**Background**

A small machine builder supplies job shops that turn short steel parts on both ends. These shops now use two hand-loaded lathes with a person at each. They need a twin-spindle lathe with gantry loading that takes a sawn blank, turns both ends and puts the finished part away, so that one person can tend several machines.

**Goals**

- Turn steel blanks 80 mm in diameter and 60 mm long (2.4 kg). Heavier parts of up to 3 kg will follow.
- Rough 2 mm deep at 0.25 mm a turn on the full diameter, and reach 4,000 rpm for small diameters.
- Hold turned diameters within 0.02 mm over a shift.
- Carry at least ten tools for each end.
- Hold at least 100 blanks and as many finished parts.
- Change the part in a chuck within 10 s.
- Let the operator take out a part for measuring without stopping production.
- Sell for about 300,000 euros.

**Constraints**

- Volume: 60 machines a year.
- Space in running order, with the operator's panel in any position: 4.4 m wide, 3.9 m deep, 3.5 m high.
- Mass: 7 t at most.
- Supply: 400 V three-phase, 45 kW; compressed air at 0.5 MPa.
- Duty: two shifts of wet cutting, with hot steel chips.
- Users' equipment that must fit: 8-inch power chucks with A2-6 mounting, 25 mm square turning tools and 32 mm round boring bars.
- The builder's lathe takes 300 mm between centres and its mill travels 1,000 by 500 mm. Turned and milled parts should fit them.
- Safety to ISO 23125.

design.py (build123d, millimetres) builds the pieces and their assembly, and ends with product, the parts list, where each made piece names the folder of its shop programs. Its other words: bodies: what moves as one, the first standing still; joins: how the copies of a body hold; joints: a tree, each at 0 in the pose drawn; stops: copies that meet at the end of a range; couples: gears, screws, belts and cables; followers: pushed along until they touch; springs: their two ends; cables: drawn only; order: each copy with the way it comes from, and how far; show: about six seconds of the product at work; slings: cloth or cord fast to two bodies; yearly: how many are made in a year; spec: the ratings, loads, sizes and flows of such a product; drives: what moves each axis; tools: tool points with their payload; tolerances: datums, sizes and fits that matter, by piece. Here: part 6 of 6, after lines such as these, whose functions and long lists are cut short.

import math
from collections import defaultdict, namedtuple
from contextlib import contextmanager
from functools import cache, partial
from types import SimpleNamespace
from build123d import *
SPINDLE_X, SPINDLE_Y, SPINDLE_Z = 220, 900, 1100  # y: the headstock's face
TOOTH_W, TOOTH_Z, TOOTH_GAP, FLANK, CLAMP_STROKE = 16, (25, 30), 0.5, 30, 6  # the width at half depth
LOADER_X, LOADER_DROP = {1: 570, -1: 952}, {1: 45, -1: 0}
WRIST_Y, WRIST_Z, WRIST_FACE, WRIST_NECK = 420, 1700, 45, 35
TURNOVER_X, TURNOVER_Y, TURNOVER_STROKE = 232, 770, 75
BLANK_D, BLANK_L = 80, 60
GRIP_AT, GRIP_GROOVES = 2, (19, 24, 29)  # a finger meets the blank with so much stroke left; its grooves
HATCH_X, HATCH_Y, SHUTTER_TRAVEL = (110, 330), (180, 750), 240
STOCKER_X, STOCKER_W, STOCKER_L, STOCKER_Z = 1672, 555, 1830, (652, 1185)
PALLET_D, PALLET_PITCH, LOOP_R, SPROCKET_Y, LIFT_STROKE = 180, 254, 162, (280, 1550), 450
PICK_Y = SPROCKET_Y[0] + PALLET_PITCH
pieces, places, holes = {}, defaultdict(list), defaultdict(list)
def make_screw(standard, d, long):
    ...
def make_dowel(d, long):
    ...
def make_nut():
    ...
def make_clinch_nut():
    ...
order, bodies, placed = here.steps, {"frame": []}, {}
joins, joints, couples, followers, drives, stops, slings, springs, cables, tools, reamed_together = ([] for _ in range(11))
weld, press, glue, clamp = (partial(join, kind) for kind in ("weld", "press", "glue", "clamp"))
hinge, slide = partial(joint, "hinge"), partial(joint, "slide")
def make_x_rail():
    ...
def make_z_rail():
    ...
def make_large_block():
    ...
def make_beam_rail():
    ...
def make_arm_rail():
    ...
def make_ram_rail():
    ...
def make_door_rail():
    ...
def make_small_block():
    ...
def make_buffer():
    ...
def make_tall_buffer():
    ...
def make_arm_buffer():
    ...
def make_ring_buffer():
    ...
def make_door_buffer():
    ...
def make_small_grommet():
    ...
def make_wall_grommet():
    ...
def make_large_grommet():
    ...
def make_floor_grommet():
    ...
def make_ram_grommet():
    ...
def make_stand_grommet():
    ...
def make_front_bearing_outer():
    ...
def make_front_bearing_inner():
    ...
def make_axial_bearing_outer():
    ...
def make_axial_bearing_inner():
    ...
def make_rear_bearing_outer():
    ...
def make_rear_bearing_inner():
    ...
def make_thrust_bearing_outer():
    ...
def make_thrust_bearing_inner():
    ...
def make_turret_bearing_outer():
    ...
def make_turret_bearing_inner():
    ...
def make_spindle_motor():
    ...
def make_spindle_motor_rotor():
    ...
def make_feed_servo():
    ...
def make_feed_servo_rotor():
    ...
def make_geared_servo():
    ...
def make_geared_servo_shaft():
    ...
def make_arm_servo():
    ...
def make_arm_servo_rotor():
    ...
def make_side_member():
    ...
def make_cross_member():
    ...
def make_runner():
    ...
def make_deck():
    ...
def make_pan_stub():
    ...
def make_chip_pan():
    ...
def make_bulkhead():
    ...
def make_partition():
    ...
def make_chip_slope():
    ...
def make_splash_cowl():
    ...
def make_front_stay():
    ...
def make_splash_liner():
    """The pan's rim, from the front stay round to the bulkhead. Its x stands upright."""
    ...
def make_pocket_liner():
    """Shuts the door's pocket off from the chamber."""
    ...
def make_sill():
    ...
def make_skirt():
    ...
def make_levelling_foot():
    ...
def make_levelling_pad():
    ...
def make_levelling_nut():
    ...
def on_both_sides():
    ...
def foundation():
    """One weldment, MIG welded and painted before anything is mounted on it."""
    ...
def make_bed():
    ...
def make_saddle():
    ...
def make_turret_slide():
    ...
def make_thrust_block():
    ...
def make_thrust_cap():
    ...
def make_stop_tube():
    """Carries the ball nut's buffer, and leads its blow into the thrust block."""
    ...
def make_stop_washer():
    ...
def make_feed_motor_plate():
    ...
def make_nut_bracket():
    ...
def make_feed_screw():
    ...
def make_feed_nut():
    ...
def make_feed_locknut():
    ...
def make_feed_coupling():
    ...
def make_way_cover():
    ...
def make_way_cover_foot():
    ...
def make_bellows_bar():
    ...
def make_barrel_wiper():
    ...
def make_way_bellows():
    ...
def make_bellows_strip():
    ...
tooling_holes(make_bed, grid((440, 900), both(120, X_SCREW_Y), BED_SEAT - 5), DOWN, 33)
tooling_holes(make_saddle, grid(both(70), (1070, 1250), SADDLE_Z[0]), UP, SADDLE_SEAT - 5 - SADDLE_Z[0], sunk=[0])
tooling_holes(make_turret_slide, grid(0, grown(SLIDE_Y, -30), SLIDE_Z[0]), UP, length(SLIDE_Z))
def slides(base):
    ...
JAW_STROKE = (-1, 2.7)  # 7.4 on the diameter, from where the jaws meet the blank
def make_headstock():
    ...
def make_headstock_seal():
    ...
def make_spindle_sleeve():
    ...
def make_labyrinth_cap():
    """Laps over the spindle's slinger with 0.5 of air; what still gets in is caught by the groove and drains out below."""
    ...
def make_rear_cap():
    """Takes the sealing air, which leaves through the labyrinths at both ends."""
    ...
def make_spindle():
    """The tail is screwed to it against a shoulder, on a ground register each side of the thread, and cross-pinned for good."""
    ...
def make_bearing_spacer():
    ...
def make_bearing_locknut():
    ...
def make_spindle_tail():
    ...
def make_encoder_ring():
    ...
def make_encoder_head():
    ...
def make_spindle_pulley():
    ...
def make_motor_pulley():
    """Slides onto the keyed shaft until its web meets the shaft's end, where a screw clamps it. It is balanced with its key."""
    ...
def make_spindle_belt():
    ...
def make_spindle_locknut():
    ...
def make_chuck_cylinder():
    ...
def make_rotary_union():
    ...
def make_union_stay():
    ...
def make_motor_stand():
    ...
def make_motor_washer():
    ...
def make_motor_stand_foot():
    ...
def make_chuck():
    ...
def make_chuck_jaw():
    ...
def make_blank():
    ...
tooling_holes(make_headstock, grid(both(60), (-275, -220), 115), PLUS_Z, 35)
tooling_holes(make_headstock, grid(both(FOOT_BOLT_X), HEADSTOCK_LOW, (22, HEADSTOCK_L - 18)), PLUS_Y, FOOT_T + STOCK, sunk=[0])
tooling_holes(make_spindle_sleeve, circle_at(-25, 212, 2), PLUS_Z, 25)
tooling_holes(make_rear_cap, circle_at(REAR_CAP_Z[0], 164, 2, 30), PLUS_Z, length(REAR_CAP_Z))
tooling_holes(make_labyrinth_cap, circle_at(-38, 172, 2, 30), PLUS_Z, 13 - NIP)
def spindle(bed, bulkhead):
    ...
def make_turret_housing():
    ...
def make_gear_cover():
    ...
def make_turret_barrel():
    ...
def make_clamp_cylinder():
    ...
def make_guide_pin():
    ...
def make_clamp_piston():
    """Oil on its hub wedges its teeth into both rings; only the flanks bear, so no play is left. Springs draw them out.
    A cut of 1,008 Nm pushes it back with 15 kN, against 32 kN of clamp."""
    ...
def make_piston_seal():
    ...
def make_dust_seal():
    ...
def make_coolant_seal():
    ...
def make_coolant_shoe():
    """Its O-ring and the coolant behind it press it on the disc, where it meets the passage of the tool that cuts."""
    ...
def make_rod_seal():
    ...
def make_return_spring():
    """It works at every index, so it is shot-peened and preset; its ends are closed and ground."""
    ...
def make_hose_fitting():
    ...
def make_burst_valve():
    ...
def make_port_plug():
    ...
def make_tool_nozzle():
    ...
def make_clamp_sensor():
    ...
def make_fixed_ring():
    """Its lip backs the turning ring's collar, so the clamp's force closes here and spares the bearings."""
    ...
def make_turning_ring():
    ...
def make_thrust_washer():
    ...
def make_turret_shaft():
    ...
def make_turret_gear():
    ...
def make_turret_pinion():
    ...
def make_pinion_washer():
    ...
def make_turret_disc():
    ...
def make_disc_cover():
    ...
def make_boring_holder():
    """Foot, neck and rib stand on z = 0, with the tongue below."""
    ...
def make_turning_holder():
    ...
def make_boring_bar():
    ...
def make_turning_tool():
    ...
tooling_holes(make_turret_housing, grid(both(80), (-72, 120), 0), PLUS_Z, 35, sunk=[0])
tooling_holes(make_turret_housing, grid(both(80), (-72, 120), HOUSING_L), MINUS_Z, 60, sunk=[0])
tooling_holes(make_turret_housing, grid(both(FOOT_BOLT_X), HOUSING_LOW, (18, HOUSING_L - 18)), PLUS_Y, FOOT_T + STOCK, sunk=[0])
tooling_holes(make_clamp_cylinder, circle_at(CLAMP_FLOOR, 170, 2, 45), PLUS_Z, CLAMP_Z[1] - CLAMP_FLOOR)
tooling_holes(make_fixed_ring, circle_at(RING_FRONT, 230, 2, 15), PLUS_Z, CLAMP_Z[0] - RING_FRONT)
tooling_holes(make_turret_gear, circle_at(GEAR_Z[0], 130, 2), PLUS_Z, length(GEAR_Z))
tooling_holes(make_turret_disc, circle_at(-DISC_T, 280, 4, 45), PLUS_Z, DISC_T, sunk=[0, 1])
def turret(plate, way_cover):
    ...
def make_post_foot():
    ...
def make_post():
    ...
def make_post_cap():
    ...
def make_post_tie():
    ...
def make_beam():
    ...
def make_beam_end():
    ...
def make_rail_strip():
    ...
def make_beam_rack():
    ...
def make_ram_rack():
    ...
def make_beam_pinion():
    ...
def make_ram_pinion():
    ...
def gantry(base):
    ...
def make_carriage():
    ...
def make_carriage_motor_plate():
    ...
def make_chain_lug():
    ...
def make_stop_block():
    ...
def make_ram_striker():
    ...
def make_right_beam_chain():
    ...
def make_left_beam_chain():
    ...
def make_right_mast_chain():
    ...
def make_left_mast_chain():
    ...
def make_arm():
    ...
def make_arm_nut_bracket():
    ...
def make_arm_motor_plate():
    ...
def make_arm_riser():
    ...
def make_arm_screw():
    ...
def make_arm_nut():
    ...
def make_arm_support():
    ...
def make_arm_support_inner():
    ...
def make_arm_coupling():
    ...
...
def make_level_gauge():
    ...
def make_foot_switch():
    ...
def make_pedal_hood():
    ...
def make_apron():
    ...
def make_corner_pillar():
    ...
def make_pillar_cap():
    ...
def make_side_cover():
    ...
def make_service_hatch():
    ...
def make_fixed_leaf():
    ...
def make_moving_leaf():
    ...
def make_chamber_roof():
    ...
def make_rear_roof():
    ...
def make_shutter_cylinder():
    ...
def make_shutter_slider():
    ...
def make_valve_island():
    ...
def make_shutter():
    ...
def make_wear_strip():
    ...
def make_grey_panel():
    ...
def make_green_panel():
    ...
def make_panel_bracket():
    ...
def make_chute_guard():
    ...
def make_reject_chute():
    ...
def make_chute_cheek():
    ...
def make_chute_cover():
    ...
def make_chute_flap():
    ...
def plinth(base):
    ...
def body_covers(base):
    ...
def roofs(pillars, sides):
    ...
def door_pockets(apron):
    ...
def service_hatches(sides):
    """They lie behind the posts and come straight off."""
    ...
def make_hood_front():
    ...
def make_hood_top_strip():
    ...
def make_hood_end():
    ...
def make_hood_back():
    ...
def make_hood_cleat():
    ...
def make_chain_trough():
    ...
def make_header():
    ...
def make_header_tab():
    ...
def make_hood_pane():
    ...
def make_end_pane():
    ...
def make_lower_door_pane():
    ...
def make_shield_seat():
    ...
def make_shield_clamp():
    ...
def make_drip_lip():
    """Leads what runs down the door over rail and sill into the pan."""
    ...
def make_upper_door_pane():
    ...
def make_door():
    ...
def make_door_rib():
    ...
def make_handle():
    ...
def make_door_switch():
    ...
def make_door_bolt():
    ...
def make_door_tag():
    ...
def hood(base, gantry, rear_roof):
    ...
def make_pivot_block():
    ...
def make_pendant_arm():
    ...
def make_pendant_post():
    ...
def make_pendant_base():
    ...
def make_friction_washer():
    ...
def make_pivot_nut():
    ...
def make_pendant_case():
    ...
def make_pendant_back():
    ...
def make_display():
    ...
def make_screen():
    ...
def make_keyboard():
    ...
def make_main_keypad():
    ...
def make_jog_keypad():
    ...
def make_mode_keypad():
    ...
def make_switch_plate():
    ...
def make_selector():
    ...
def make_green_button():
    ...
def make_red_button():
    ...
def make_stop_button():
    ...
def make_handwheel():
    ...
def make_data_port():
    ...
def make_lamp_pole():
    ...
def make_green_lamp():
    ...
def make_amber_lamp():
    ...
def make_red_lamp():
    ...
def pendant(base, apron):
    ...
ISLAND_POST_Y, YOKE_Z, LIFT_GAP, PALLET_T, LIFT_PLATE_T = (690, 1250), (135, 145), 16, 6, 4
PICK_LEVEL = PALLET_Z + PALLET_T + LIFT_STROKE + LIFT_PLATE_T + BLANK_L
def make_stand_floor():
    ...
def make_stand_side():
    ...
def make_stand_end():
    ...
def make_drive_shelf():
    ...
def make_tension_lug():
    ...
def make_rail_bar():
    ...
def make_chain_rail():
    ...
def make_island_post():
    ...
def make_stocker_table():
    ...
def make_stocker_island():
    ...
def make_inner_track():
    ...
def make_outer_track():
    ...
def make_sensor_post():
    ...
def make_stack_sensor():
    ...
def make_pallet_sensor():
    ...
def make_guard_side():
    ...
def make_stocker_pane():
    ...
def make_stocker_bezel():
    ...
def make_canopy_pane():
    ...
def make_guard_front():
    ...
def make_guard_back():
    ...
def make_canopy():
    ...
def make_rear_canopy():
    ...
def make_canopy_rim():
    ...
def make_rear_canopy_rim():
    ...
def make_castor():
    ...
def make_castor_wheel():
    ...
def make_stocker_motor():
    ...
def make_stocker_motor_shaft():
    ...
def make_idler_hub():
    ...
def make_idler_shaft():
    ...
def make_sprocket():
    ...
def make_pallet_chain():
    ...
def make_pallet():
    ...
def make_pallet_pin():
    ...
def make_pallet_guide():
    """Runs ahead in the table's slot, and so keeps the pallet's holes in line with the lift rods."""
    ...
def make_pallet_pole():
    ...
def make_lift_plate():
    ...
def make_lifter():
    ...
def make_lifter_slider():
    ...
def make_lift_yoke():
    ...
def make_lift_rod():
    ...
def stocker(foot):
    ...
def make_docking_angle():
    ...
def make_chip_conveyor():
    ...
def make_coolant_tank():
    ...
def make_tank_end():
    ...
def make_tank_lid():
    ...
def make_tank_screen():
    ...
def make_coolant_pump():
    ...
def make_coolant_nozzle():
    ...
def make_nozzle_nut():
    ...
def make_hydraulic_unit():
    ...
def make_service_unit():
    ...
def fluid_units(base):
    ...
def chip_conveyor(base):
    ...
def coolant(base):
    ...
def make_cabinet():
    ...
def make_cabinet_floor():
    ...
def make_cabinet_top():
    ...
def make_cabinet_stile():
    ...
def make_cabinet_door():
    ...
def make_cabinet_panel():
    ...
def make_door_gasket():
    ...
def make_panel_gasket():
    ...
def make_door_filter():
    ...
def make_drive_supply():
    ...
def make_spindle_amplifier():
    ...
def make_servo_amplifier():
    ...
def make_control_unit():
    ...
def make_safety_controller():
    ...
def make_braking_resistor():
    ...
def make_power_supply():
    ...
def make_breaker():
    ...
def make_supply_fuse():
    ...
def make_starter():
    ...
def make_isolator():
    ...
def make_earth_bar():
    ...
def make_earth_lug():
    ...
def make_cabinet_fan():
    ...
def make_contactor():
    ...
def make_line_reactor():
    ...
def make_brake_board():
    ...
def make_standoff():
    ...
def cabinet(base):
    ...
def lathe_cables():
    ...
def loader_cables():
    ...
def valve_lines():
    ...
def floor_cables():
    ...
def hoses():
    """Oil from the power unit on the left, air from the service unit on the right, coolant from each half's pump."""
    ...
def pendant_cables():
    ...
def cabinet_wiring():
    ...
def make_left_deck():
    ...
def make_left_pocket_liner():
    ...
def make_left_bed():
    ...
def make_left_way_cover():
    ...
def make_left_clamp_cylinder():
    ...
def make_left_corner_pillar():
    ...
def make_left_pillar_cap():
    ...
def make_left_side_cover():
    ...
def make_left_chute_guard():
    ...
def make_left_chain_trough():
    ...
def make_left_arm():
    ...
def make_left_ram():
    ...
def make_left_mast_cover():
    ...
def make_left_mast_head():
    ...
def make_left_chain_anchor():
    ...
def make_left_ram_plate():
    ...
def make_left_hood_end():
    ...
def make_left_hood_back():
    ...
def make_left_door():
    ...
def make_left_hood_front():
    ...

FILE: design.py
# ---------------------------------------------------------------- the machine, in its order of assembly

base = foundation()
fluid_units(base)
for side in on_both_sides():
    bed, slide_plate, way_cover = slides(base)
    spindle(bed, base.wall)
    turret(slide_plate, way_cover)
chip_conveyor(base)
plinth(base)
apron, pillars, side_covers = body_covers(base)
door_pockets(apron)
pendant(base, apron)
rear_roof = roofs(pillars, side_covers)
portal = gantry(base)
service_hatches(side_covers)
for side in on_both_sides():
    turnover(portal.beam)
    loader(portal, rear_roof)
hood(base, portal, rear_roof)
cabinet(base)
coolant(base)
for side in on_both_sides():
    stocker(portal.feet[side])
    for lay in (lathe_cables, loader_cables, valve_lines, floor_cables, hoses):
        lay()

pendant_cables()
cabinet_wiring()


def scene(seconds, each=None, right=None, left=None):
    moves = {"right": {**(each or {}), **(right or {})}, "left": {**(each or {}), **(left or {})}}
    if "spindle" in moves["left"]:  # both turn the same way
        moves["left"]["spindle"] *= -1
    return {"move": {f"{half} {name}": to for half, own in moves.items() for name, to in own.items()}, "seconds": seconds}


def jaws_at(name, opening):
    return {f"{name} jaw {k}": opening for k in (1, 2, 3)}


def loader_at(side, x=None, z=None):
    """The joint value that brings a loader's wrist to x or to the height z."""
    return {"loader X": x - LOADER_X[side]} if x else {"loader Y": z - WRIST_Z + LOADER_DROP[side]}


show = [
    scene(0.7, {"slide X": 6.5, "spindle": 360, "lift": LIFT_STROKE + LIFT_GAP - BLANK_L},
          {**loader_at(1, x=STOCKER_X - LOOP_R), "loader Z": PICK_Y - WRIST_Y, **jaws_at("lower hand", 8)}, loader_at(-1, x=SPINDLE_X)),
    scene(0.7, {"slide Z": 90, "spindle": 1440}, loader_at(1, z=PICK_LEVEL + 132)),
    scene(0.3, {"slide Z": 0, "spindle": 1800}, jaws_at("lower hand", GRIP_AT)),
    scene(0.5, {"slide X": 100, "shutter": SHUTTER_TRAVEL, "turret lock": CLAMP_STROKE}, loader_at(1, z=WRIST_Z), jaws_at("rear hand", 8)),
    scene(1.0, {"turret": 60, "lift": 0}, {**loader_at(1, x=SPINDLE_X), "loader Z": 0, "wrist": 180}, loader_at(-1, z=SPINDLE_Z)),
    scene(0.6, {"turret lock": 0}, loader_at(1, z=SPINDLE_Z), {"loader Z": 110}),
    scene(0.4, jaws_at("chuck", JAW_STROKE[1]), {"loader Z": 110}, jaws_at("rear hand", GRIP_AT)),
    scene(0.4, {"loader Z": 0, **jaws_at("chuck", 0)}, jaws_at("lower hand", 8)),
    scene(0.6, {"stocker": 90}, loader_at(1, z=WRIST_Z), loader_at(-1, z=WRIST_Z)),
    scene(1.0, {"shutter": 0, "turnover": -90, "loader X": 0, "slide X": 0}, left={"wrist": 180}),
    scene(0.3, {"turnover slide": TURNOVER_STROKE}),
]

if __name__ == "__main__":
    assembly = Compound(children=[
        *[at * make_cross_member() for at in places["Cross member"]],  # Cross member
        *[at * make_side_member() for at in places["Side member"]],  # Side member
        *[at * make_runner() for at in places["Runner"]],  # Runner
        *[at * make_deck() for at in places["Deck"]],  # Deck
        *[at * make_pan_stub() for at in places["Pan stub"]],  # Pan stub
        *[at * make_left_deck() for at in places["Left deck"]],  # Left deck
        *[at * make_chip_pan() for at in places["Chip pan"]],  # Chip pan
        *[at * make_bulkhead() for at in places["Bulkhead"]],  # Bulkhead
        *[at * make_partition() for at in places["Partition"]],  # Partition
        *[at * make_chip_slope() for at in places["Chip slope"]],  # Chip slope
        *[at * make_splash_cowl() for at in places["Splash cowl"]],  # Splash cowl
        *[at * make_front_stay() for at in places["Front stay"]],  # Front stay
        *[at * make_splash_liner() for at in places["Splash liner"]],  # Splash liner
        *[at * make_pocket_liner() for at in places["Pocket liner"]],  # Pocket liner
        *[at * make_left_pocket_liner() for at in places["Left pocket liner"]],  # Left pocket liner
        *[at * make_sill() for at in places["Sill"]],  # Sill
        *[at * make_skirt() for at in places["Skirt"]],  # Skirt
        *[at * make_levelling_pad() for at in places["Levelling pad"]],  # Levelling pad
        *[at * make_levelling_foot() for at in places["Levelling foot"]],  # Levelling foot
        *[at * make_levelling_nut() for at in places["Levelling nut"]],  # Levelling nut
        *[at * make_wall_grommet() for at in places["Wall grommet"]],  # Wall grommet
        *[at * make_service_unit() for at in places["Service unit"]],  # Service unit
        *[at * make_coolant_nozzle() for at in places["Coolant nozzle"]],  # Coolant nozzle
        *[at * make_nozzle_nut() for at in places["Nozzle nut"]],  # Nozzle nut
        *[at * make_hydraulic_unit() for at in places["Hydraulic unit"]],  # Hydraulic unit
        *[at * make_bed() for at in places["Bed"]],  # Bed
        *[at * make_x_rail() for at in places["X rail"]],  # X rail
        *[at * make_large_block() for at in places["Large block"]],  # Large block
        *[at * make_thrust_block() for at in places["Thrust block"]],  # Thrust block
        *[at * make_thrust_bearing_outer() for at in places["Thrust bearing outer"]],  # Thrust bearing outer
        *[at * make_thrust_bearing_inner() for at in places["Thrust bearing inner"]],  # Thrust bearing inner
        *[at * make_thrust_cap() for at in places["Thrust cap"]],  # Thrust cap
        *[at * make_stop_tube() for at in places["Stop tube"]],  # Stop tube
        *[at * make_ring_buffer() for at in places["Ring buffer"]],  # Ring buffer
        *[at * make_feed_screw() for at in places["Feed screw"]],  # Feed screw
        *[at * make_feed_nut() for at in places["Feed nut"]],  # Feed nut
        *[at * make_feed_locknut() for at in places["Feed locknut"]],  # Feed locknut
        *[at * make_feed_coupling() for at in places["Feed coupling"]],  # Feed coupling
        *[at * make_nut_bracket() for at in places["Nut bracket"]],  # Nut bracket
        *[at * make_stop_washer() for at in places["Stop washer"]],  # Stop washer
        *[at * make_feed_motor_plate() for at in places["Feed motor plate"]],  # Feed motor plate
        *[at * make_feed_servo() for at in places["Feed servo"]],  # Feed servo
        *[at * make_feed_servo_rotor() for at in places["Feed servo rotor"]],  # Feed servo rotor
        *[at * make_saddle() for at in places["Saddle"]],  # Saddle
        *[at * make_z_rail() for at in places["Z rail"]],  # Z rail
        *[at * make_way_cover() for at in places["Way cover"]],  # Way cover
        *[at * make_way_cover_foot() for at in places["Way cover foot"]],  # Way cover foot
        *[at * make_bellows_bar() for at in places["Bellows bar"]],  # Bellows bar
        *[at * make_turret_slide() for at in places["Turret slide"]],  # Turret slide
        *[at * make_way_bellows() for at in places["Way bellows"]],  # Way bellows
        *[at * make_bellows_strip() for at in places["Bellows strip"]],  # Bellows strip
        *[at * make_clinch_nut() for at in places["Clinch nut"]],  # Clinch nut
        *[at * make_headstock() for at in places["Headstock"]],  # Headstock
        *[at * make_headstock_seal() for at in places["Headstock seal"]],  # Headstock seal
        *[at * make_spindle_sleeve() for at in places["Spindle sleeve"]],  # Spindle sleeve
        *[at * make_axial_bearing_outer() for at in places["Axial bearing outer"]],  # Axial bearing outer
        *[at * make_axial_bearing_inner() for at in places["Axial bearing inner"]],  # Axial bearing inner
        *[at * make_front_bearing_outer() for at in places["Front bearing outer"]],  # Front bearing outer
        *[at * make_front_bearing_inner() for at in places["Front bearing inner"]],  # Front bearing inner
        *[at * make_labyrinth_cap() for at in places["Labyrinth cap"]],  # Labyrinth cap
        *[at * make_spindle() for at in places["Spindle"]],  # Spindle
        *[at * make_spindle_tail() for at in places["Spindle tail"]],  # Spindle tail
        *[at * make_bearing_spacer() for at in places["Bearing spacer"]],  # Bearing spacer
        *[at * make_bearing_locknut() for at in places["Bearing locknut"]],  # Bearing locknut
        *[at * make_rear_bearing_outer() for at in places["Rear bearing outer"]],  # Rear bearing outer
        *[at * make_rear_bearing_inner() for at in places["Rear bearing inner"]],  # Rear bearing inner
        *[at * make_rear_cap() for at in places["Rear cap"]],  # Rear cap
        *[at * make_encoder_ring() for at in places["Encoder ring"]],  # Encoder ring
        *[at * make_spindle_pulley() for at in places["Spindle pulley"]],  # Spindle pulley
        *[at * make_spindle_locknut() for at in places["Spindle locknut"]],  # Spindle locknut
        *[at * make_hose_fitting() for at in places["Hose fitting"]],  # Hose fitting
        *[at * make_encoder_head() for at in places["Encoder head"]],  # Encoder head
        *[at * make_motor_stand() for at in places["Motor stand"]],  # Motor stand
        *[at * make_motor_stand_foot() for at in places["Motor stand foot"]],  # Motor stand foot
        *[at * make_motor_washer() for at in places["Motor washer"]],  # Motor washer
        *[at * make_spindle_motor() for at in places["Spindle motor"]],  # Spindle motor
        *[at * make_spindle_motor_rotor() for at in places["Spindle motor rotor"]],  # Spindle motor rotor
        *[at * make_nut() for at in places["Nut"]],  # Nut
        *[at * make_motor_pulley() for at in places["Motor pulley"]],  # Motor pulley
        *[at * make_spindle_belt() for at in places["Spindle belt"]],  # Spindle belt
        *[at * make_chuck_cylinder() for at in places["Chuck cylinder"]],  # Chuck cylinder
        *[at * make_rotary_union() for at in places["Rotary union"]],  # Rotary union
        *[at * make_union_stay() for at in places["Union stay"]],  # Union stay
        *[at * make_chuck() for at in places["Chuck"]],  # Chuck
        *[at * make_chuck_jaw() for at in places["Chuck jaw"]],  # Chuck jaw
        *[at * make_blank() for at in places["Blank"]],  # Blank
        *[at * make_turret_housing() for at in places["Turret housing"]],  # Turret housing
        *[at * make_turret_barrel() for at in places["Turret barrel"]],  # Turret barrel
        *[at * make_turret_bearing_outer() for at in places["Turret bearing outer"]],  # Turret bearing outer
        *[at * make_turret_bearing_inner() for at in places["Turret bearing inner"]],  # Turret bearing inner
        *[at * make_turret_shaft() for at in places["Turret shaft"]],  # Turret shaft
        *[at * make_turret_gear() for at in places["Turret gear"]],  # Turret gear
        *[at * make_gear_cover() for at in places["Gear cover"]],  # Gear cover
        *[at * make_geared_servo() for at in places["Geared servo"]],  # Geared servo
        *[at * make_geared_servo_shaft() for at in places["Geared servo shaft"]],  # Geared servo shaft
        *[at * make_turret_pinion() for at in places["Turret pinion"]],  # Turret pinion
        *[at * make_pinion_washer() for at in places["Pinion washer"]],  # Pinion washer
        *[at * make_barrel_wiper() for at in places["Barrel wiper"]],  # Barrel wiper
        *[at * make_clamp_cylinder() for at in places["Clamp cylinder"]],  # Clamp cylinder
        *[at * make_guide_pin() for at in places["Guide pin"]],  # Guide pin
        *[at * make_rod_seal() for at in places["Rod seal"]],  # Rod seal
        *[at * make_burst_valve() for at in places["Burst valve"]],  # Burst valve
        *[at * make_clamp_sensor() for at in places["Clamp sensor"]],  # Clamp sensor
        *[at * make_port_plug() for at in places["Port plug"]],  # Port plug
        *[at * make_clamp_piston() for at in places["Clamp piston"]],  # Clamp piston
        *[at * make_piston_seal() for at in places["Piston seal"]],  # Piston seal
        *[at * make_return_spring() for at in places["Return spring"]],  # Return spring
        *[at * make_turning_ring() for at in places["Turning ring"]],  # Turning ring
        *[at * make_thrust_washer() for at in places["Thrust washer"]],  # Thrust washer
        *[at * make_dust_seal() for at in places["Dust seal"]],  # Dust seal
        *[at * make_fixed_ring() for at in places["Fixed ring"]],  # Fixed ring
        *[at * make_coolant_seal() for at in places["Coolant seal"]],  # Coolant seal
        *[at * make_coolant_shoe() for at in places["Coolant shoe"]],  # Coolant shoe
        *[at * make_turret_disc() for at in places["Turret disc"]],  # Turret disc
        *[at * make_boring_holder() for at in places["Boring holder"]],  # Boring holder
        *[at * make_boring_bar() for at in places["Boring bar"]],  # Boring bar
        *[at * make_tool_nozzle() for at in places["Tool nozzle"]],  # Tool nozzle
        *[at * make_turning_holder() for at in places["Turning holder"]],  # Turning holder
        *[at * make_turning_tool() for at in places["Turning tool"]],  # Turning tool
        *[at * make_disc_cover() for at in places["Disc cover"]],  # Disc cover
        *[at * make_left_bed() for at in places["Left bed"]],  # Left bed
        *[at * make_left_way_cover() for at in places["Left way cover"]],  # Left way cover
        *[at * make_left_clamp_cylinder() for at in places["Left clamp cylinder"]],  # Left clamp cylinder
        *[at * make_chip_conveyor() for at in places["Chip conveyor"]],  # Chip conveyor
        *[at * make_lower_plinth() for at in places["Lower plinth"]],  # Lower plinth
        *[at * make_lower_plinth_side() for at in places["Lower plinth side"]],  # Lower plinth side
        *[at * make_recess_liner() for at in places["Recess liner"]],  # Recess liner
        *[at * make_level_gauge() for at in places["Level gauge"]],  # Level gauge
        *[at * make_upper_plinth() for at in places["Upper plinth"]],  # Upper plinth
        *[at * make_upper_plinth_side() for at in places["Upper plinth side"]],  # Upper plinth side
        *[at * make_foot_switch() for at in places["Foot switch"]],  # Foot switch
        *[at * make_pedal_hood() for at in places["Pedal hood"]],  # Pedal hood
        *[at * make_apron() for at in places["Apron"]],  # Apron
        *[at * make_small_grommet() for at in places["Small grommet"]],  # Small grommet
        *[at * make_door_rail() for at in places["Door rail"]],  # Door rail
        *[at * make_small_block() for at in places["Small block"]],  # Small block
        *[at * make_corner_pillar() for at in places["Corner pillar"]],  # Corner pillar
        *[at * make_pillar_cap() for at in places["Pillar cap"]],  # Pillar cap
        *[at * make_side_cover() for at in places["Side cover"]],  # Side cover
        *[at * make_chute_guard() for at in places["Chute guard"]],  # Chute guard
        *[at * make_reject_chute() for at in places["Reject chute"]],  # Reject chute
        *[at * make_chute_cheek() for at in places["Chute cheek"]],  # Chute cheek
        *[at * make_chute_cover() for at in places["Chute cover"]],  # Chute cover
        *[at * make_chute_flap() for at in places["Chute flap"]],  # Chute flap
        *[at * make_fixed_leaf() for at in places["Fixed leaf"]],  # Fixed leaf
        *[at * make_moving_leaf() for at in places["Moving leaf"]],  # Moving leaf
        *[at * make_left_corner_pillar() for at in places["Left corner pillar"]],  # Left corner pillar
        *[at * make_left_pillar_cap() for at in places["Left pillar cap"]],  # Left pillar cap
        *[at * make_left_side_cover() for at in places["Left side cover"]],  # Left side cover
        *[at * make_left_chute_guard() for at in places["Left chute guard"]],  # Left chute guard
        *[at * make_grey_panel() for at in places["Grey panel"]],  # Grey panel
        *[at * make_panel_bracket() for at in places["Panel bracket"]],  # Panel bracket
        *[at * make_green_panel() for at in places["Green panel"]],  # Green panel
        *[at * make_pivot_block() for at in places["Pivot block"]],  # Pivot block
        *[at * make_pendant_post() for at in places["Pendant post"]],  # Pendant post
        *[at * make_pendant_arm() for at in places["Pendant arm"]],  # Pendant arm
        *[at * make_pendant_case() for at in places["Pendant case"]],  # Pendant case
        *[at * make_pendant_base() for at in places["Pendant base"]],  # Pendant base
        *[at * make_display() for at in places["Display"]],  # Display
        *[at * make_screen() for at in places["Screen"]],  # Screen
        *[at * make_keyboard() for at in places["Keyboard"]],  # Keyboard
        *[at * make_switch_plate() for at in places["Switch plate"]],  # Switch plate
        *[at * make_selector() for at in places["Selector"]],  # Selector
        *[at * make_green_button() for at in places["Green button"]],  # Green button
        *[at * make_red_button() for at in places["Red button"]],  # Red button
        *[at * make_stop_button() for at in places["Stop button"]],  # Stop button
        *[at * make_handwheel() for at in places["Handwheel"]],  # Handwheel
        *[at * make_main_keypad() for at in places["Main keypad"]],  # Main keypad
        *[at * make_jog_keypad() for at in places["Jog keypad"]],  # Jog keypad
        *[at * make_mode_keypad() for at in places["Mode keypad"]],  # Mode keypad
        *[at * make_data_port() for at in places["Data port"]],  # Data port
        *[at * make_handle() for at in places["Handle"]],  # Handle
        *[at * make_lamp_pole() for at in places["Lamp pole"]],  # Lamp pole
        *[at * make_green_lamp() for at in places["Green lamp"]],  # Green lamp
        *[at * make_amber_lamp() for at in places["Amber lamp"]],  # Amber lamp
        *[at * make_red_lamp() for at in places["Red lamp"]],  # Red lamp
        *[at * make_pendant_back() for at in places["Pendant back"]],  # Pendant back
        *[at * make_friction_washer() for at in places["Friction washer"]],  # Friction washer
        *[at * make_pivot_nut() for at in places["Pivot nut"]],  # Pivot nut
        *[at * make_chamber_roof() for at in places["Chamber roof"]],  # Chamber roof
        *[at * make_rear_roof() for at in places["Rear roof"]],  # Rear roof
        *[at * make_shutter_cylinder() for at in places["Shutter cylinder"]],  # Shutter cylinder
        *[at * make_shutter_slider() for at in places["Shutter slider"]],  # Shutter slider
        *[at * make_wear_strip() for at in places["Wear strip"]],  # Wear strip
        *[at * make_shutter() for at in places["Shutter"]],  # Shutter
        *[at * make_valve_island() for at in places["Valve island"]],  # Valve island
        *[at * make_post_foot() for at in places["Post foot"]],  # Post foot
        *[at * make_post() for at in places["Post"]],  # Post
        *[at * make_post_cap() for at in places["Post cap"]],  # Post cap
        *[at * make_post_tie() for at in places["Post tie"]],  # Post tie
        *[at * make_beam() for at in places["Beam"]],  # Beam
        *[at * make_beam_end() for at in places["Beam end"]],  # Beam end
        *[at * make_rail_strip() for at in places["Rail strip"]],  # Rail strip
        *[at * make_service_hatch() for at in places["Service hatch"]],  # Service hatch
        *[at * make_turnover_shelf() for at in places["Turnover shelf"]],  # Turnover shelf
        *[at * make_slide_table_body() for at in places["Slide table body"]],  # Slide table body
        *[at * make_slide_table() for at in places["Slide table"]],  # Slide table
        *[at * make_rotary_table_body() for at in places["Rotary table body"]],  # Rotary table body
        *[at * make_rotary_table() for at in places["Rotary table"]],  # Rotary table
        *[at * make_turnover_block() for at in places["Turnover block"]],  # Turnover block
        *[at * make_gripper() for at in places["Gripper"]],  # Gripper
        *[at * make_gripper_jaw() for at in places["Gripper jaw"]],  # Gripper jaw
        *[at * make_finger() for at in places["Finger"]],  # Finger
        *[at * make_chain_trough() for at in places["Chain trough"]],  # Chain trough
        *[at * make_beam_rail() for at in places["Beam rail"]],  # Beam rail
        *[at * make_beam_rack() for at in places["Beam rack"]],  # Beam rack
        *[at * make_carriage() for at in places["Carriage"]],  # Carriage
        *[at * make_stop_block() for at in places["Stop block"]],  # Stop block
        *[at * make_arm() for at in places["Arm"]],  # Arm
        *[at * make_arm_rail() for at in places["Arm rail"]],  # Arm rail
        *[at * make_arm_riser() for at in places["Arm riser"]],  # Arm riser
        *[at * make_arm_screw() for at in places["Arm screw"]],  # Arm screw
        *[at * make_arm_nut() for at in places["Arm nut"]],  # Arm nut
        *[at * make_arm_nut_bracket() for at in places["Arm nut bracket"]],  # Arm nut bracket
        *[at * make_arm_buffer() for at in places["Arm buffer"]],  # Arm buffer
        *[at * make_arm_support() for at in places["Arm support"]],  # Arm support
        *[at * make_arm_support_inner() for at in places["Arm support inner"]],  # Arm support inner
        *[at * make_arm_coupling() for at in places["Arm coupling"]],  # Arm coupling
        *[at * make_arm_motor_plate() for at in places["Arm motor plate"]],  # Arm motor plate
        *[at * make_arm_servo() for at in places["Arm servo"]],  # Arm servo
        *[at * make_arm_servo_rotor() for at in places["Arm servo rotor"]],  # Arm servo rotor
        *[at * make_carriage_motor_plate() for at in places["Carriage motor plate"]],  # Carriage motor plate
        *[at * make_beam_pinion() for at in places["Beam pinion"]],  # Beam pinion
        *[at * make_chain_lug() for at in places["Chain lug"]],  # Chain lug
        *[at * make_ram() for at in places["Ram"]],  # Ram
        *[at * make_ram_rail() for at in places["Ram rail"]],  # Ram rail
        *[at * make_ram_striker() for at in places["Ram striker"]],  # Ram striker
        *[at * make_ram_rack() for at in places["Ram rack"]],  # Ram rack
        *[at * make_ram_grommet() for at in places["Ram grommet"]],  # Ram grommet
        *[at * make_wrist_bracket() for at in places["Wrist bracket"]],  # Wrist bracket
        *[at * make_wrist_block() for at in places["Wrist block"]],  # Wrist block
        *[at * make_mast_cover() for at in places["Mast cover"]],  # Mast cover
        *[at * make_mast_head() for at in places["Mast head"]],  # Mast head
        *[at * make_chain_anchor() for at in places["Chain anchor"]],  # Chain anchor
        *[at * make_ram_plate() for at in places["Ram plate"]],  # Ram plate
        *[at * make_ram_pinion() for at in places["Ram pinion"]],  # Ram pinion
        *[at * make_buffer() for at in places["Buffer"]],  # Buffer
        *[at * make_tall_buffer() for at in places["Tall buffer"]],  # Tall buffer
        *[at * make_arm_gusset() for at in places["Arm gusset"]],  # Arm gusset
        *[at * make_chain_guide() for at in places["Chain guide"]],  # Chain guide
        *[at * make_right_mast_chain() for at in places["Right mast chain"]],  # Right mast chain
        *[at * make_right_beam_chain() for at in places["Right beam chain"]],  # Right beam chain
        *[at * make_left_chain_trough() for at in places["Left chain trough"]],  # Left chain trough
        *[at * make_left_arm() for at in places["Left arm"]],  # Left arm
        *[at * make_left_ram() for at in places["Left ram"]],  # Left ram
        *[at * make_left_mast_cover() for at in places["Left mast cover"]],  # Left mast cover
        *[at * make_left_mast_head() for at in places["Left mast head"]],  # Left mast head
        *[at * make_left_chain_anchor() for at in places["Left chain anchor"]],  # Left chain anchor
        *[at * make_left_ram_plate() for at in places["Left ram plate"]],  # Left ram plate
        *[at * make_left_mast_chain() for at in places["Left mast chain"]],  # Left mast chain
        *[at * make_left_beam_chain() for at in places["Left beam chain"]],  # Left beam chain
        *[at * make_hood_cleat() for at in places["Hood cleat"]],  # Hood cleat
        *[at * make_header() for at in places["Header"]],  # Header
        *[at * make_header_tab() for at in places["Header tab"]],  # Header tab
        *[at * make_hood_end() for at in places["Hood end"]],  # Hood end
        *[at * make_end_pane() for at in places["End pane"]],  # End pane
        *[at * make_hood_back() for at in places["Hood back"]],  # Hood back
        *[at * make_large_grommet() for at in places["Large grommet"]],  # Large grommet
        *[at * make_left_hood_end() for at in places["Left hood end"]],  # Left hood end
        *[at * make_left_hood_back() for at in places["Left hood back"]],  # Left hood back
        *[at * make_door_buffer() for at in places["Door buffer"]],  # Door buffer
        *[at * make_door() for at in places["Door"]],  # Door
        *[at * make_door_rib() for at in places["Door rib"]],  # Door rib
        *[at * make_drip_lip() for at in places["Drip lip"]],  # Drip lip
        *[at * make_door_tag() for at in places["Door tag"]],  # Door tag
        *[at * make_shield_seat() for at in places["Shield seat"]],  # Shield seat
        *[at * make_upper_door_pane() for at in places["Upper door pane"]],  # Upper door pane
        *[at * make_lower_door_pane() for at in places["Lower door pane"]],  # Lower door pane
        *[at * make_shield_clamp() for at in places["Shield clamp"]],  # Shield clamp
        *[at * make_left_door() for at in places["Left door"]],  # Left door
        *[at * make_door_switch() for at in places["Door switch"]],  # Door switch
        *[at * make_door_bolt() for at in places["Door bolt"]],  # Door bolt
        *[at * make_hood_front() for at in places["Hood front"]],  # Hood front
        *[at * make_hood_top_strip() for at in places["Hood top strip"]],  # Hood top strip
        *[at * make_hood_pane() for at in places["Hood pane"]],  # Hood pane
        *[at * make_left_hood_front() for at in places["Left hood front"]],  # Left hood front
        *[at * make_earth_lug() for at in places["Earth lug"]],  # Earth lug
        *[at * make_cabinet() for at in places["Cabinet"]],  # Cabinet
        *[at * make_cabinet_floor() for at in places["Cabinet floor"]],  # Cabinet floor
        *[at * make_cabinet_top() for at in places["Cabinet top"]],  # Cabinet top
        *[at * make_cabinet_stile() for at in places["Cabinet stile"]],  # Cabinet stile
        *[at * make_isolator() for at in places["Isolator"]],  # Isolator
        *[at * make_floor_grommet() for at in places["Floor grommet"]],  # Floor grommet
        *[at * make_cabinet_fan() for at in places["Cabinet fan"]],  # Cabinet fan
        *[at * make_supply_fuse() for at in places["Supply fuse"]],  # Supply fuse
        *[at * make_contactor() for at in places["Contactor"]],  # Contactor
        *[at * make_control_unit() for at in places["Control unit"]],  # Control unit
        *[at * make_spindle_amplifier() for at in places["Spindle amplifier"]],  # Spindle amplifier
        *[at * make_braking_resistor() for at in places["Braking resistor"]],  # Braking resistor
        *[at * make_servo_amplifier() for at in places["Servo amplifier"]],  # Servo amplifier
        *[at * make_power_supply() for at in places["Power supply"]],  # Power supply
        *[at * make_starter() for at in places["Starter"]],  # Starter
        *[at * make_safety_controller() for at in places["Safety controller"]],  # Safety controller
        *[at * make_breaker() for at in places["Breaker"]],  # Breaker
        *[at * make_drive_supply() for at in places["Drive supply"]],  # Drive supply
        *[at * make_earth_bar() for at in places["Earth bar"]],  # Earth bar
        *[at * make_line_reactor() for at in places["Line reactor"]],  # Line reactor
        *[at * make_standoff() for at in places["Standoff"]],  # Standoff
        *[at * make_brake_board() for at in places["Brake board"]],  # Brake board
        *[at * make_panel_gasket() for at in places["Panel gasket"]],  # Panel gasket
        *[at * make_cabinet_panel() for at in places["Cabinet panel"]],  # Cabinet panel
        *[at * make_door_gasket() for at in places["Door gasket"]],  # Door gasket
        *[at * make_cabinet_door() for at in places["Cabinet door"]],  # Cabinet door
        *[at * make_door_filter() for at in places["Door filter"]],  # Door filter
        *[at * make_coolant_tank() for at in places["Coolant tank"]],  # Coolant tank
        *[at * make_tank_end() for at in places["Tank end"]],  # Tank end
        *[at * make_tank_screen() for at in places["Tank screen"]],  # Tank screen
        *[at * make_tank_lid() for at in places["Tank lid"]],  # Tank lid
        *[at * make_coolant_pump() for at in places["Coolant pump"]],  # Coolant pump
        *[at * make_stand_floor() for at in places["Stand floor"]],  # Stand floor
        *[at * make_stand_side() for at in places["Stand side"]],  # Stand side
        *[at * make_drive_shelf() for at in places["Drive shelf"]],  # Drive shelf
        *[at * make_tension_lug() for at in places["Tension lug"]],  # Tension lug
        *[at * make_stand_end() for at in places["Stand end"]],  # Stand end
        *[at * make_rail_bar() for at in places["Rail bar"]],  # Rail bar
        *[at * make_stand_grommet() for at in places["Stand grommet"]],  # Stand grommet
        *[at * make_castor() for at in places["Castor"]],  # Castor
        *[at * make_castor_wheel() for at in places["Castor wheel"]],  # Castor wheel
        *[at * make_island_post() for at in places["Island post"]],  # Island post
        *[at * make_idler_hub() for at in places["Idler hub"]],  # Idler hub
        *[at * make_idler_shaft() for at in places["Idler shaft"]],  # Idler shaft
        *[at * make_sprocket() for at in places["Sprocket"]],  # Sprocket
        *[at * make_stocker_motor() for at in places["Stocker motor"]],  # Stocker motor
        *[at * make_stocker_motor_shaft() for at in places["Stocker motor shaft"]],  # Stocker motor shaft
        *[at * make_lifter() for at in places["Lifter"]],  # Lifter
        *[at * make_lifter_slider() for at in places["Lifter slider"]],  # Lifter slider
        *[at * make_lift_yoke() for at in places["Lift yoke"]],  # Lift yoke
        *[at * make_lift_rod() for at in places["Lift rod"]],  # Lift rod
        *[at * make_chain_rail() for at in places["Chain rail"]],  # Chain rail
        *[at * make_pallet_chain() for at in places["Pallet chain"]],  # Pallet chain
        *[at * make_stocker_table() for at in places["Stocker table"]],  # Stocker table
        *[at * make_stocker_island() for at in places["Stocker island"]],  # Stocker island
        *[at * make_sensor_post() for at in places["Sensor post"]],  # Sensor post
        *[at * make_stack_sensor() for at in places["Stack sensor"]],  # Stack sensor
        *[at * make_pallet_sensor() for at in places["Pallet sensor"]],  # Pallet sensor
        *[at * make_outer_track() for at in places["Outer track"]],  # Outer track
        *[at * make_inner_track() for at in places["Inner track"]],  # Inner track
        *[at * make_pallet() for at in places["Pallet"]],  # Pallet
        *[at * make_pallet_pin() for at in places["Pallet pin"]],  # Pallet pin
        *[at * make_pallet_guide() for at in places["Pallet guide"]],  # Pallet guide
        *[at * make_pallet_pole() for at in places["Pallet pole"]],  # Pallet pole
        *[at * make_lift_plate() for at in places["Lift plate"]],  # Lift plate
        *[at * make_guard_back() for at in places["Guard back"]],  # Guard back
        *[at * make_guard_side() for at in places["Guard side"]],  # Guard side
        *[at * make_rear_canopy() for at in places["Rear canopy"]],  # Rear canopy
        *[at * make_rear_canopy_rim() for at in places["Rear canopy rim"]],  # Rear canopy rim
        *[at * make_canopy() for at in places["Canopy"]],  # Canopy
        *[at * make_canopy_rim() for at in places["Canopy rim"]],  # Canopy rim
        *[at * make_guard_front() for at in places["Guard front"]],  # Guard front
        *[at * make_stocker_bezel() for at in places["Stocker bezel"]],  # Stocker bezel
        *[at * make_canopy_pane() for at in places["Canopy pane"]],  # Canopy pane
        *[at * make_stocker_pane() for at in places["Stocker pane"]],  # Stocker pane
        *[at * make_docking_angle() for at in places["Docking angle"]],  # Docking angle
        *[at * make_screw("ISO4762", 10, 20) for at in places["Cap screw M10x20"]],  # Cap screw M10x20
        *[at * make_screw("ISO4762", 16, 50) for at in places["Cap screw M16x50"]],  # Cap screw M16x50
        *[at * make_screw("ISO4762", 8, 30) for at in places["Cap screw M8x30"]],  # Cap screw M8x30
        *[at * make_screw("ISO4762", 6, 16) for at in places["Cap screw M6x16"]],  # Cap screw M6x16
        *[at * make_screw("ISO4762", 8, 25) for at in places["Cap screw M8x25"]],  # Cap screw M8x25
        *[at * make_screw("ISO4762", 12, 30) for at in places["Cap screw M12x30"]],  # Cap screw M12x30

        *[at * make_dowel(8, 20) for at in places["Dowel 8x20"]],  # Dowel 8x20
        *[at * make_screw("ISO4762", 12, 110) for at in places["Cap screw M12x110"]],  # Cap screw M12x110
        *[at * make_screw("ISO4762", 8, 70) for at in places["Cap screw M8x70"]],  # Cap screw M8x70
        *[at * make_screw("ISO4762", 10, 30) for at in places["Cap screw M10x30"]],  # Cap screw M10x30
        *[at * make_screw("ISO7380", 5, 8) for at in places["Button screw M5x8"]],  # Button screw M5x8
        *[at * make_screw("ISO4762", 10, 25) for at in places["Cap screw M10x25"]],  # Cap screw M10x25
        *[at * make_screw("ISO7380", 5, 12) for at in places["Button screw M5x12"]],  # Button screw M5x12
        *[at * make_screw("ISO4762", 10, 45) for at in places["Cap screw M10x45"]],  # Cap screw M10x45
        *[at * make_dowel(10, 45) for at in places["Dowel 10x45"]],  # Dowel 10x45
        *[at * make_dowel(6, 12) for at in places["Dowel 6x12"]],  # Dowel 6x12
        *[at * make_screw("ISO4762", 6, 30) for at in places["Cap screw M6x30"]],  # Cap screw M6x30
        *[at * make_screw("ISO4762", 5, 16) for at in places["Cap screw M5x16"]],  # Cap screw M5x16
        *[at * make_screw("ISO4762", 12, 50) for at in places["Cap screw M12x50"]],  # Cap screw M12x50
        *[at * make_screw("ISO4762", 10, 35) for at in places["Cap screw M10x35"]],  # Cap screw M10x35
        *[at * make_screw("ISO4026", 10, 16) for at in places["Set screw M10x16"]],  # Set screw M10x16
        *[at * make_screw("ISO4762", 12, 100) for at in places["Cap screw M12x100"]],  # Cap screw M12x100
        *[at * make_screw("ISO4762", 6, 20) for at in places["Cap screw M6x20"]],  # Cap screw M6x20
        *[at * make_screw("ISO4762", 8, 35) for at in places["Cap screw M8x35"]],  # Cap screw M8x35
        *[at * make_screw("ISO7380", 5, 10) for at in places["Button screw M5x10"]],  # Button screw M5x10
        *[at * make_dowel(10, 20) for at in places["Dowel 10x20"]],  # Dowel 10x20
        *[at * make_screw("ISO4762", 10, 50) for at in places["Cap screw M10x50"]],  # Cap screw M10x50
        *[at * make_screw("ISO4762", 10, 40) for at in places["Cap screw M10x40"]],  # Cap screw M10x40
        *[at * make_screw("ISO4762", 10, 110) for at in places["Cap screw M10x110"]],  # Cap screw M10x110
        *[at * make_screw("ISO4762", 10, 60) for at in places["Cap screw M10x60"]],  # Cap screw M10x60
        *[at * make_screw("ISO4762", 8, 16) for at in places["Cap screw M8x16"]],  # Cap screw M8x16
        *[at * make_screw("ISO7380", 5, 16) for at in places["Button screw M5x16"]],  # Button screw M5x16
        *[at * make_screw("ISO4762", 12, 25) for at in places["Cap screw M12x25"]],  # Cap screw M12x25
        *[at * make_screw("ISO4762", 20, 130) for at in places["Cap screw M20x130"]],  # Cap screw M20x130
        *[at * make_dowel(5, 10) for at in places["Dowel 5x10"]],  # Dowel 5x10
        *[at * make_screw("ISO4762", 6, 50) for at in places["Cap screw M6x50"]],  # Cap screw M6x50
        *[at * make_screw("ISO4762", 6, 70) for at in places["Cap screw M6x70"]],  # Cap screw M6x70
        *[at * make_screw("ISO4762", 6, 25) for at in places["Cap screw M6x25"]],  # Cap screw M6x25
        *[at * make_screw("ISO4762", 4, 16) for at in places["Cap screw M4x16"]],  # Cap screw M4x16
        *[at * make_screw("ISO4762", 5, 25) for at in places["Cap screw M5x25"]],  # Cap screw M5x25
        *[at * make_screw("ISO4762", 8, 45) for at in places["Cap screw M8x45"]],  # Cap screw M8x45
        *[at * make_screw("ISO4762", 5, 20) for at in places["Cap screw M5x20"]],  # Cap screw M5x20
        *[at * make_screw("ISO7380", 5, 20) for at in places["Button screw M5x20"]],  # Button screw M5x20
        *[at * make_screw("ISO4762", 6, 35) for at in places["Cap screw M6x35"]],  # Cap screw M6x35
        *[at * make_screw("ISO7380", 8, 16) for at in places["Button screw M8x16"]],  # Button screw M8x16
        *[at * make_screw("ISO4762", 3, 8) for at in places["Cap screw M3x8"]],  # Cap screw M3x8
        *[at * make_screw("ISO4762", 8, 20) for at in places["Cap screw M8x20"]],  # Cap screw M8x20
    ])

product = {
    "name": "Twin-spindle lathe with two gantry loaders",
    "yearly": 60,

    "pieces": pieces,
    "bodies": bodies,
    "joins": joins,
    "joints": joints,
    "stops": stops,
    "couples": couples,
    "followers": followers,
    "drives": drives,
    "slings": slings,
    "springs": springs,
    "tools": tools,
    "tolerances": {"together": reamed_together},
    # Rails
    #   400 V, 3 phases, 80 A in 25 mm2 (68 A at full load): works supply, main switch, breaker, two contactors in series, line reactor, drive supply module.
    #   The four starters are fed from the breaker, ahead of the contactors, so chucks and turret clamps keep their pressure with a door open.
    #   600 V DC link, 37 kW: drive supply module to the two spindle amplifiers and six servo amplifiers; braking resistor on its chopper.
    #   24 V, 20 A: power supply on 6 A fuses behind the breaker, to the safety controller, both controls, the pendant, the valve islands and the roof fans.
    #   24 V, switched: safety controller to each contactor's coil, and through two contacts in series to the brake board.
    #   Earth: works earth to the earth bar on the cabinet, and from there to the foundation and both cabinet doors; motors by a core of their cables.
    # In each half
    #   Spindle motor and its fan: spindle amplifier, 60 A peak, orange 16; motor encoder green 7, spindle encoder green 5.
    #   Slide X, slide Z, turret: lathe amplifier, 3 x 20 A peak; one orange hybrid cable each for power, encoder and brake.
    #   Loader X, Y, Z: loader amplifier, 3 x 20 A peak; orange hybrid cables through the beam's energy chain.
    #   Stocker and lifter: third amplifier; orange hybrid cables through the cabinet's floor.
    #   Coolant pump, and the chip conveyor (right) or the hydraulic unit (left): a starter each, black 10; coils from the control's safe outputs, black 5.
    #   Brakes of turret, loader X and Y, stocker and lifter: brake board, 24 V, 0.4 A each, by a pair in the motor's cable.
    #   Wrist, hands, turnover, shutter and their end switches, door lock and its contacts: valve island, on the control's green bus cable.
    #   Chuck and turret clamp: valves of the hydraulic unit, two hoses of 12 and one of 16; pedal: input of the control, black 7.
    #   Turret clamp sensor, and the stocker's pallet and stack sensors: inputs of the control, green 5.
    #   Stop button (two channels in the pendant's cable), door contacts and standstill signals: from the control to the safety controller, green 8.
    # A stop is of category 1: the drives brake the spindles (about 3 s from 4500 rpm) and the axes; then the safety controller drops the brakes,
    # both contactors, the coolant pumps and the conveyor. Lost clamp pressure stops likewise, and without mains the spindles brake into the resistor.
    # A door's bolt is drawn only when that half, both loaders and both turnover units stand still. While the door is open, that half's drives
    # and both loaders' have their torque safely off, the valve islands hold both wrists, all hands and both turnover units, and only that half's pedal works.
    "cables": cables,
    "order": order,
    "show": show,
    "spec": {"grams": 6200000, "size": [None, None, 3120], "volts": 400, "watts": 45000},
}
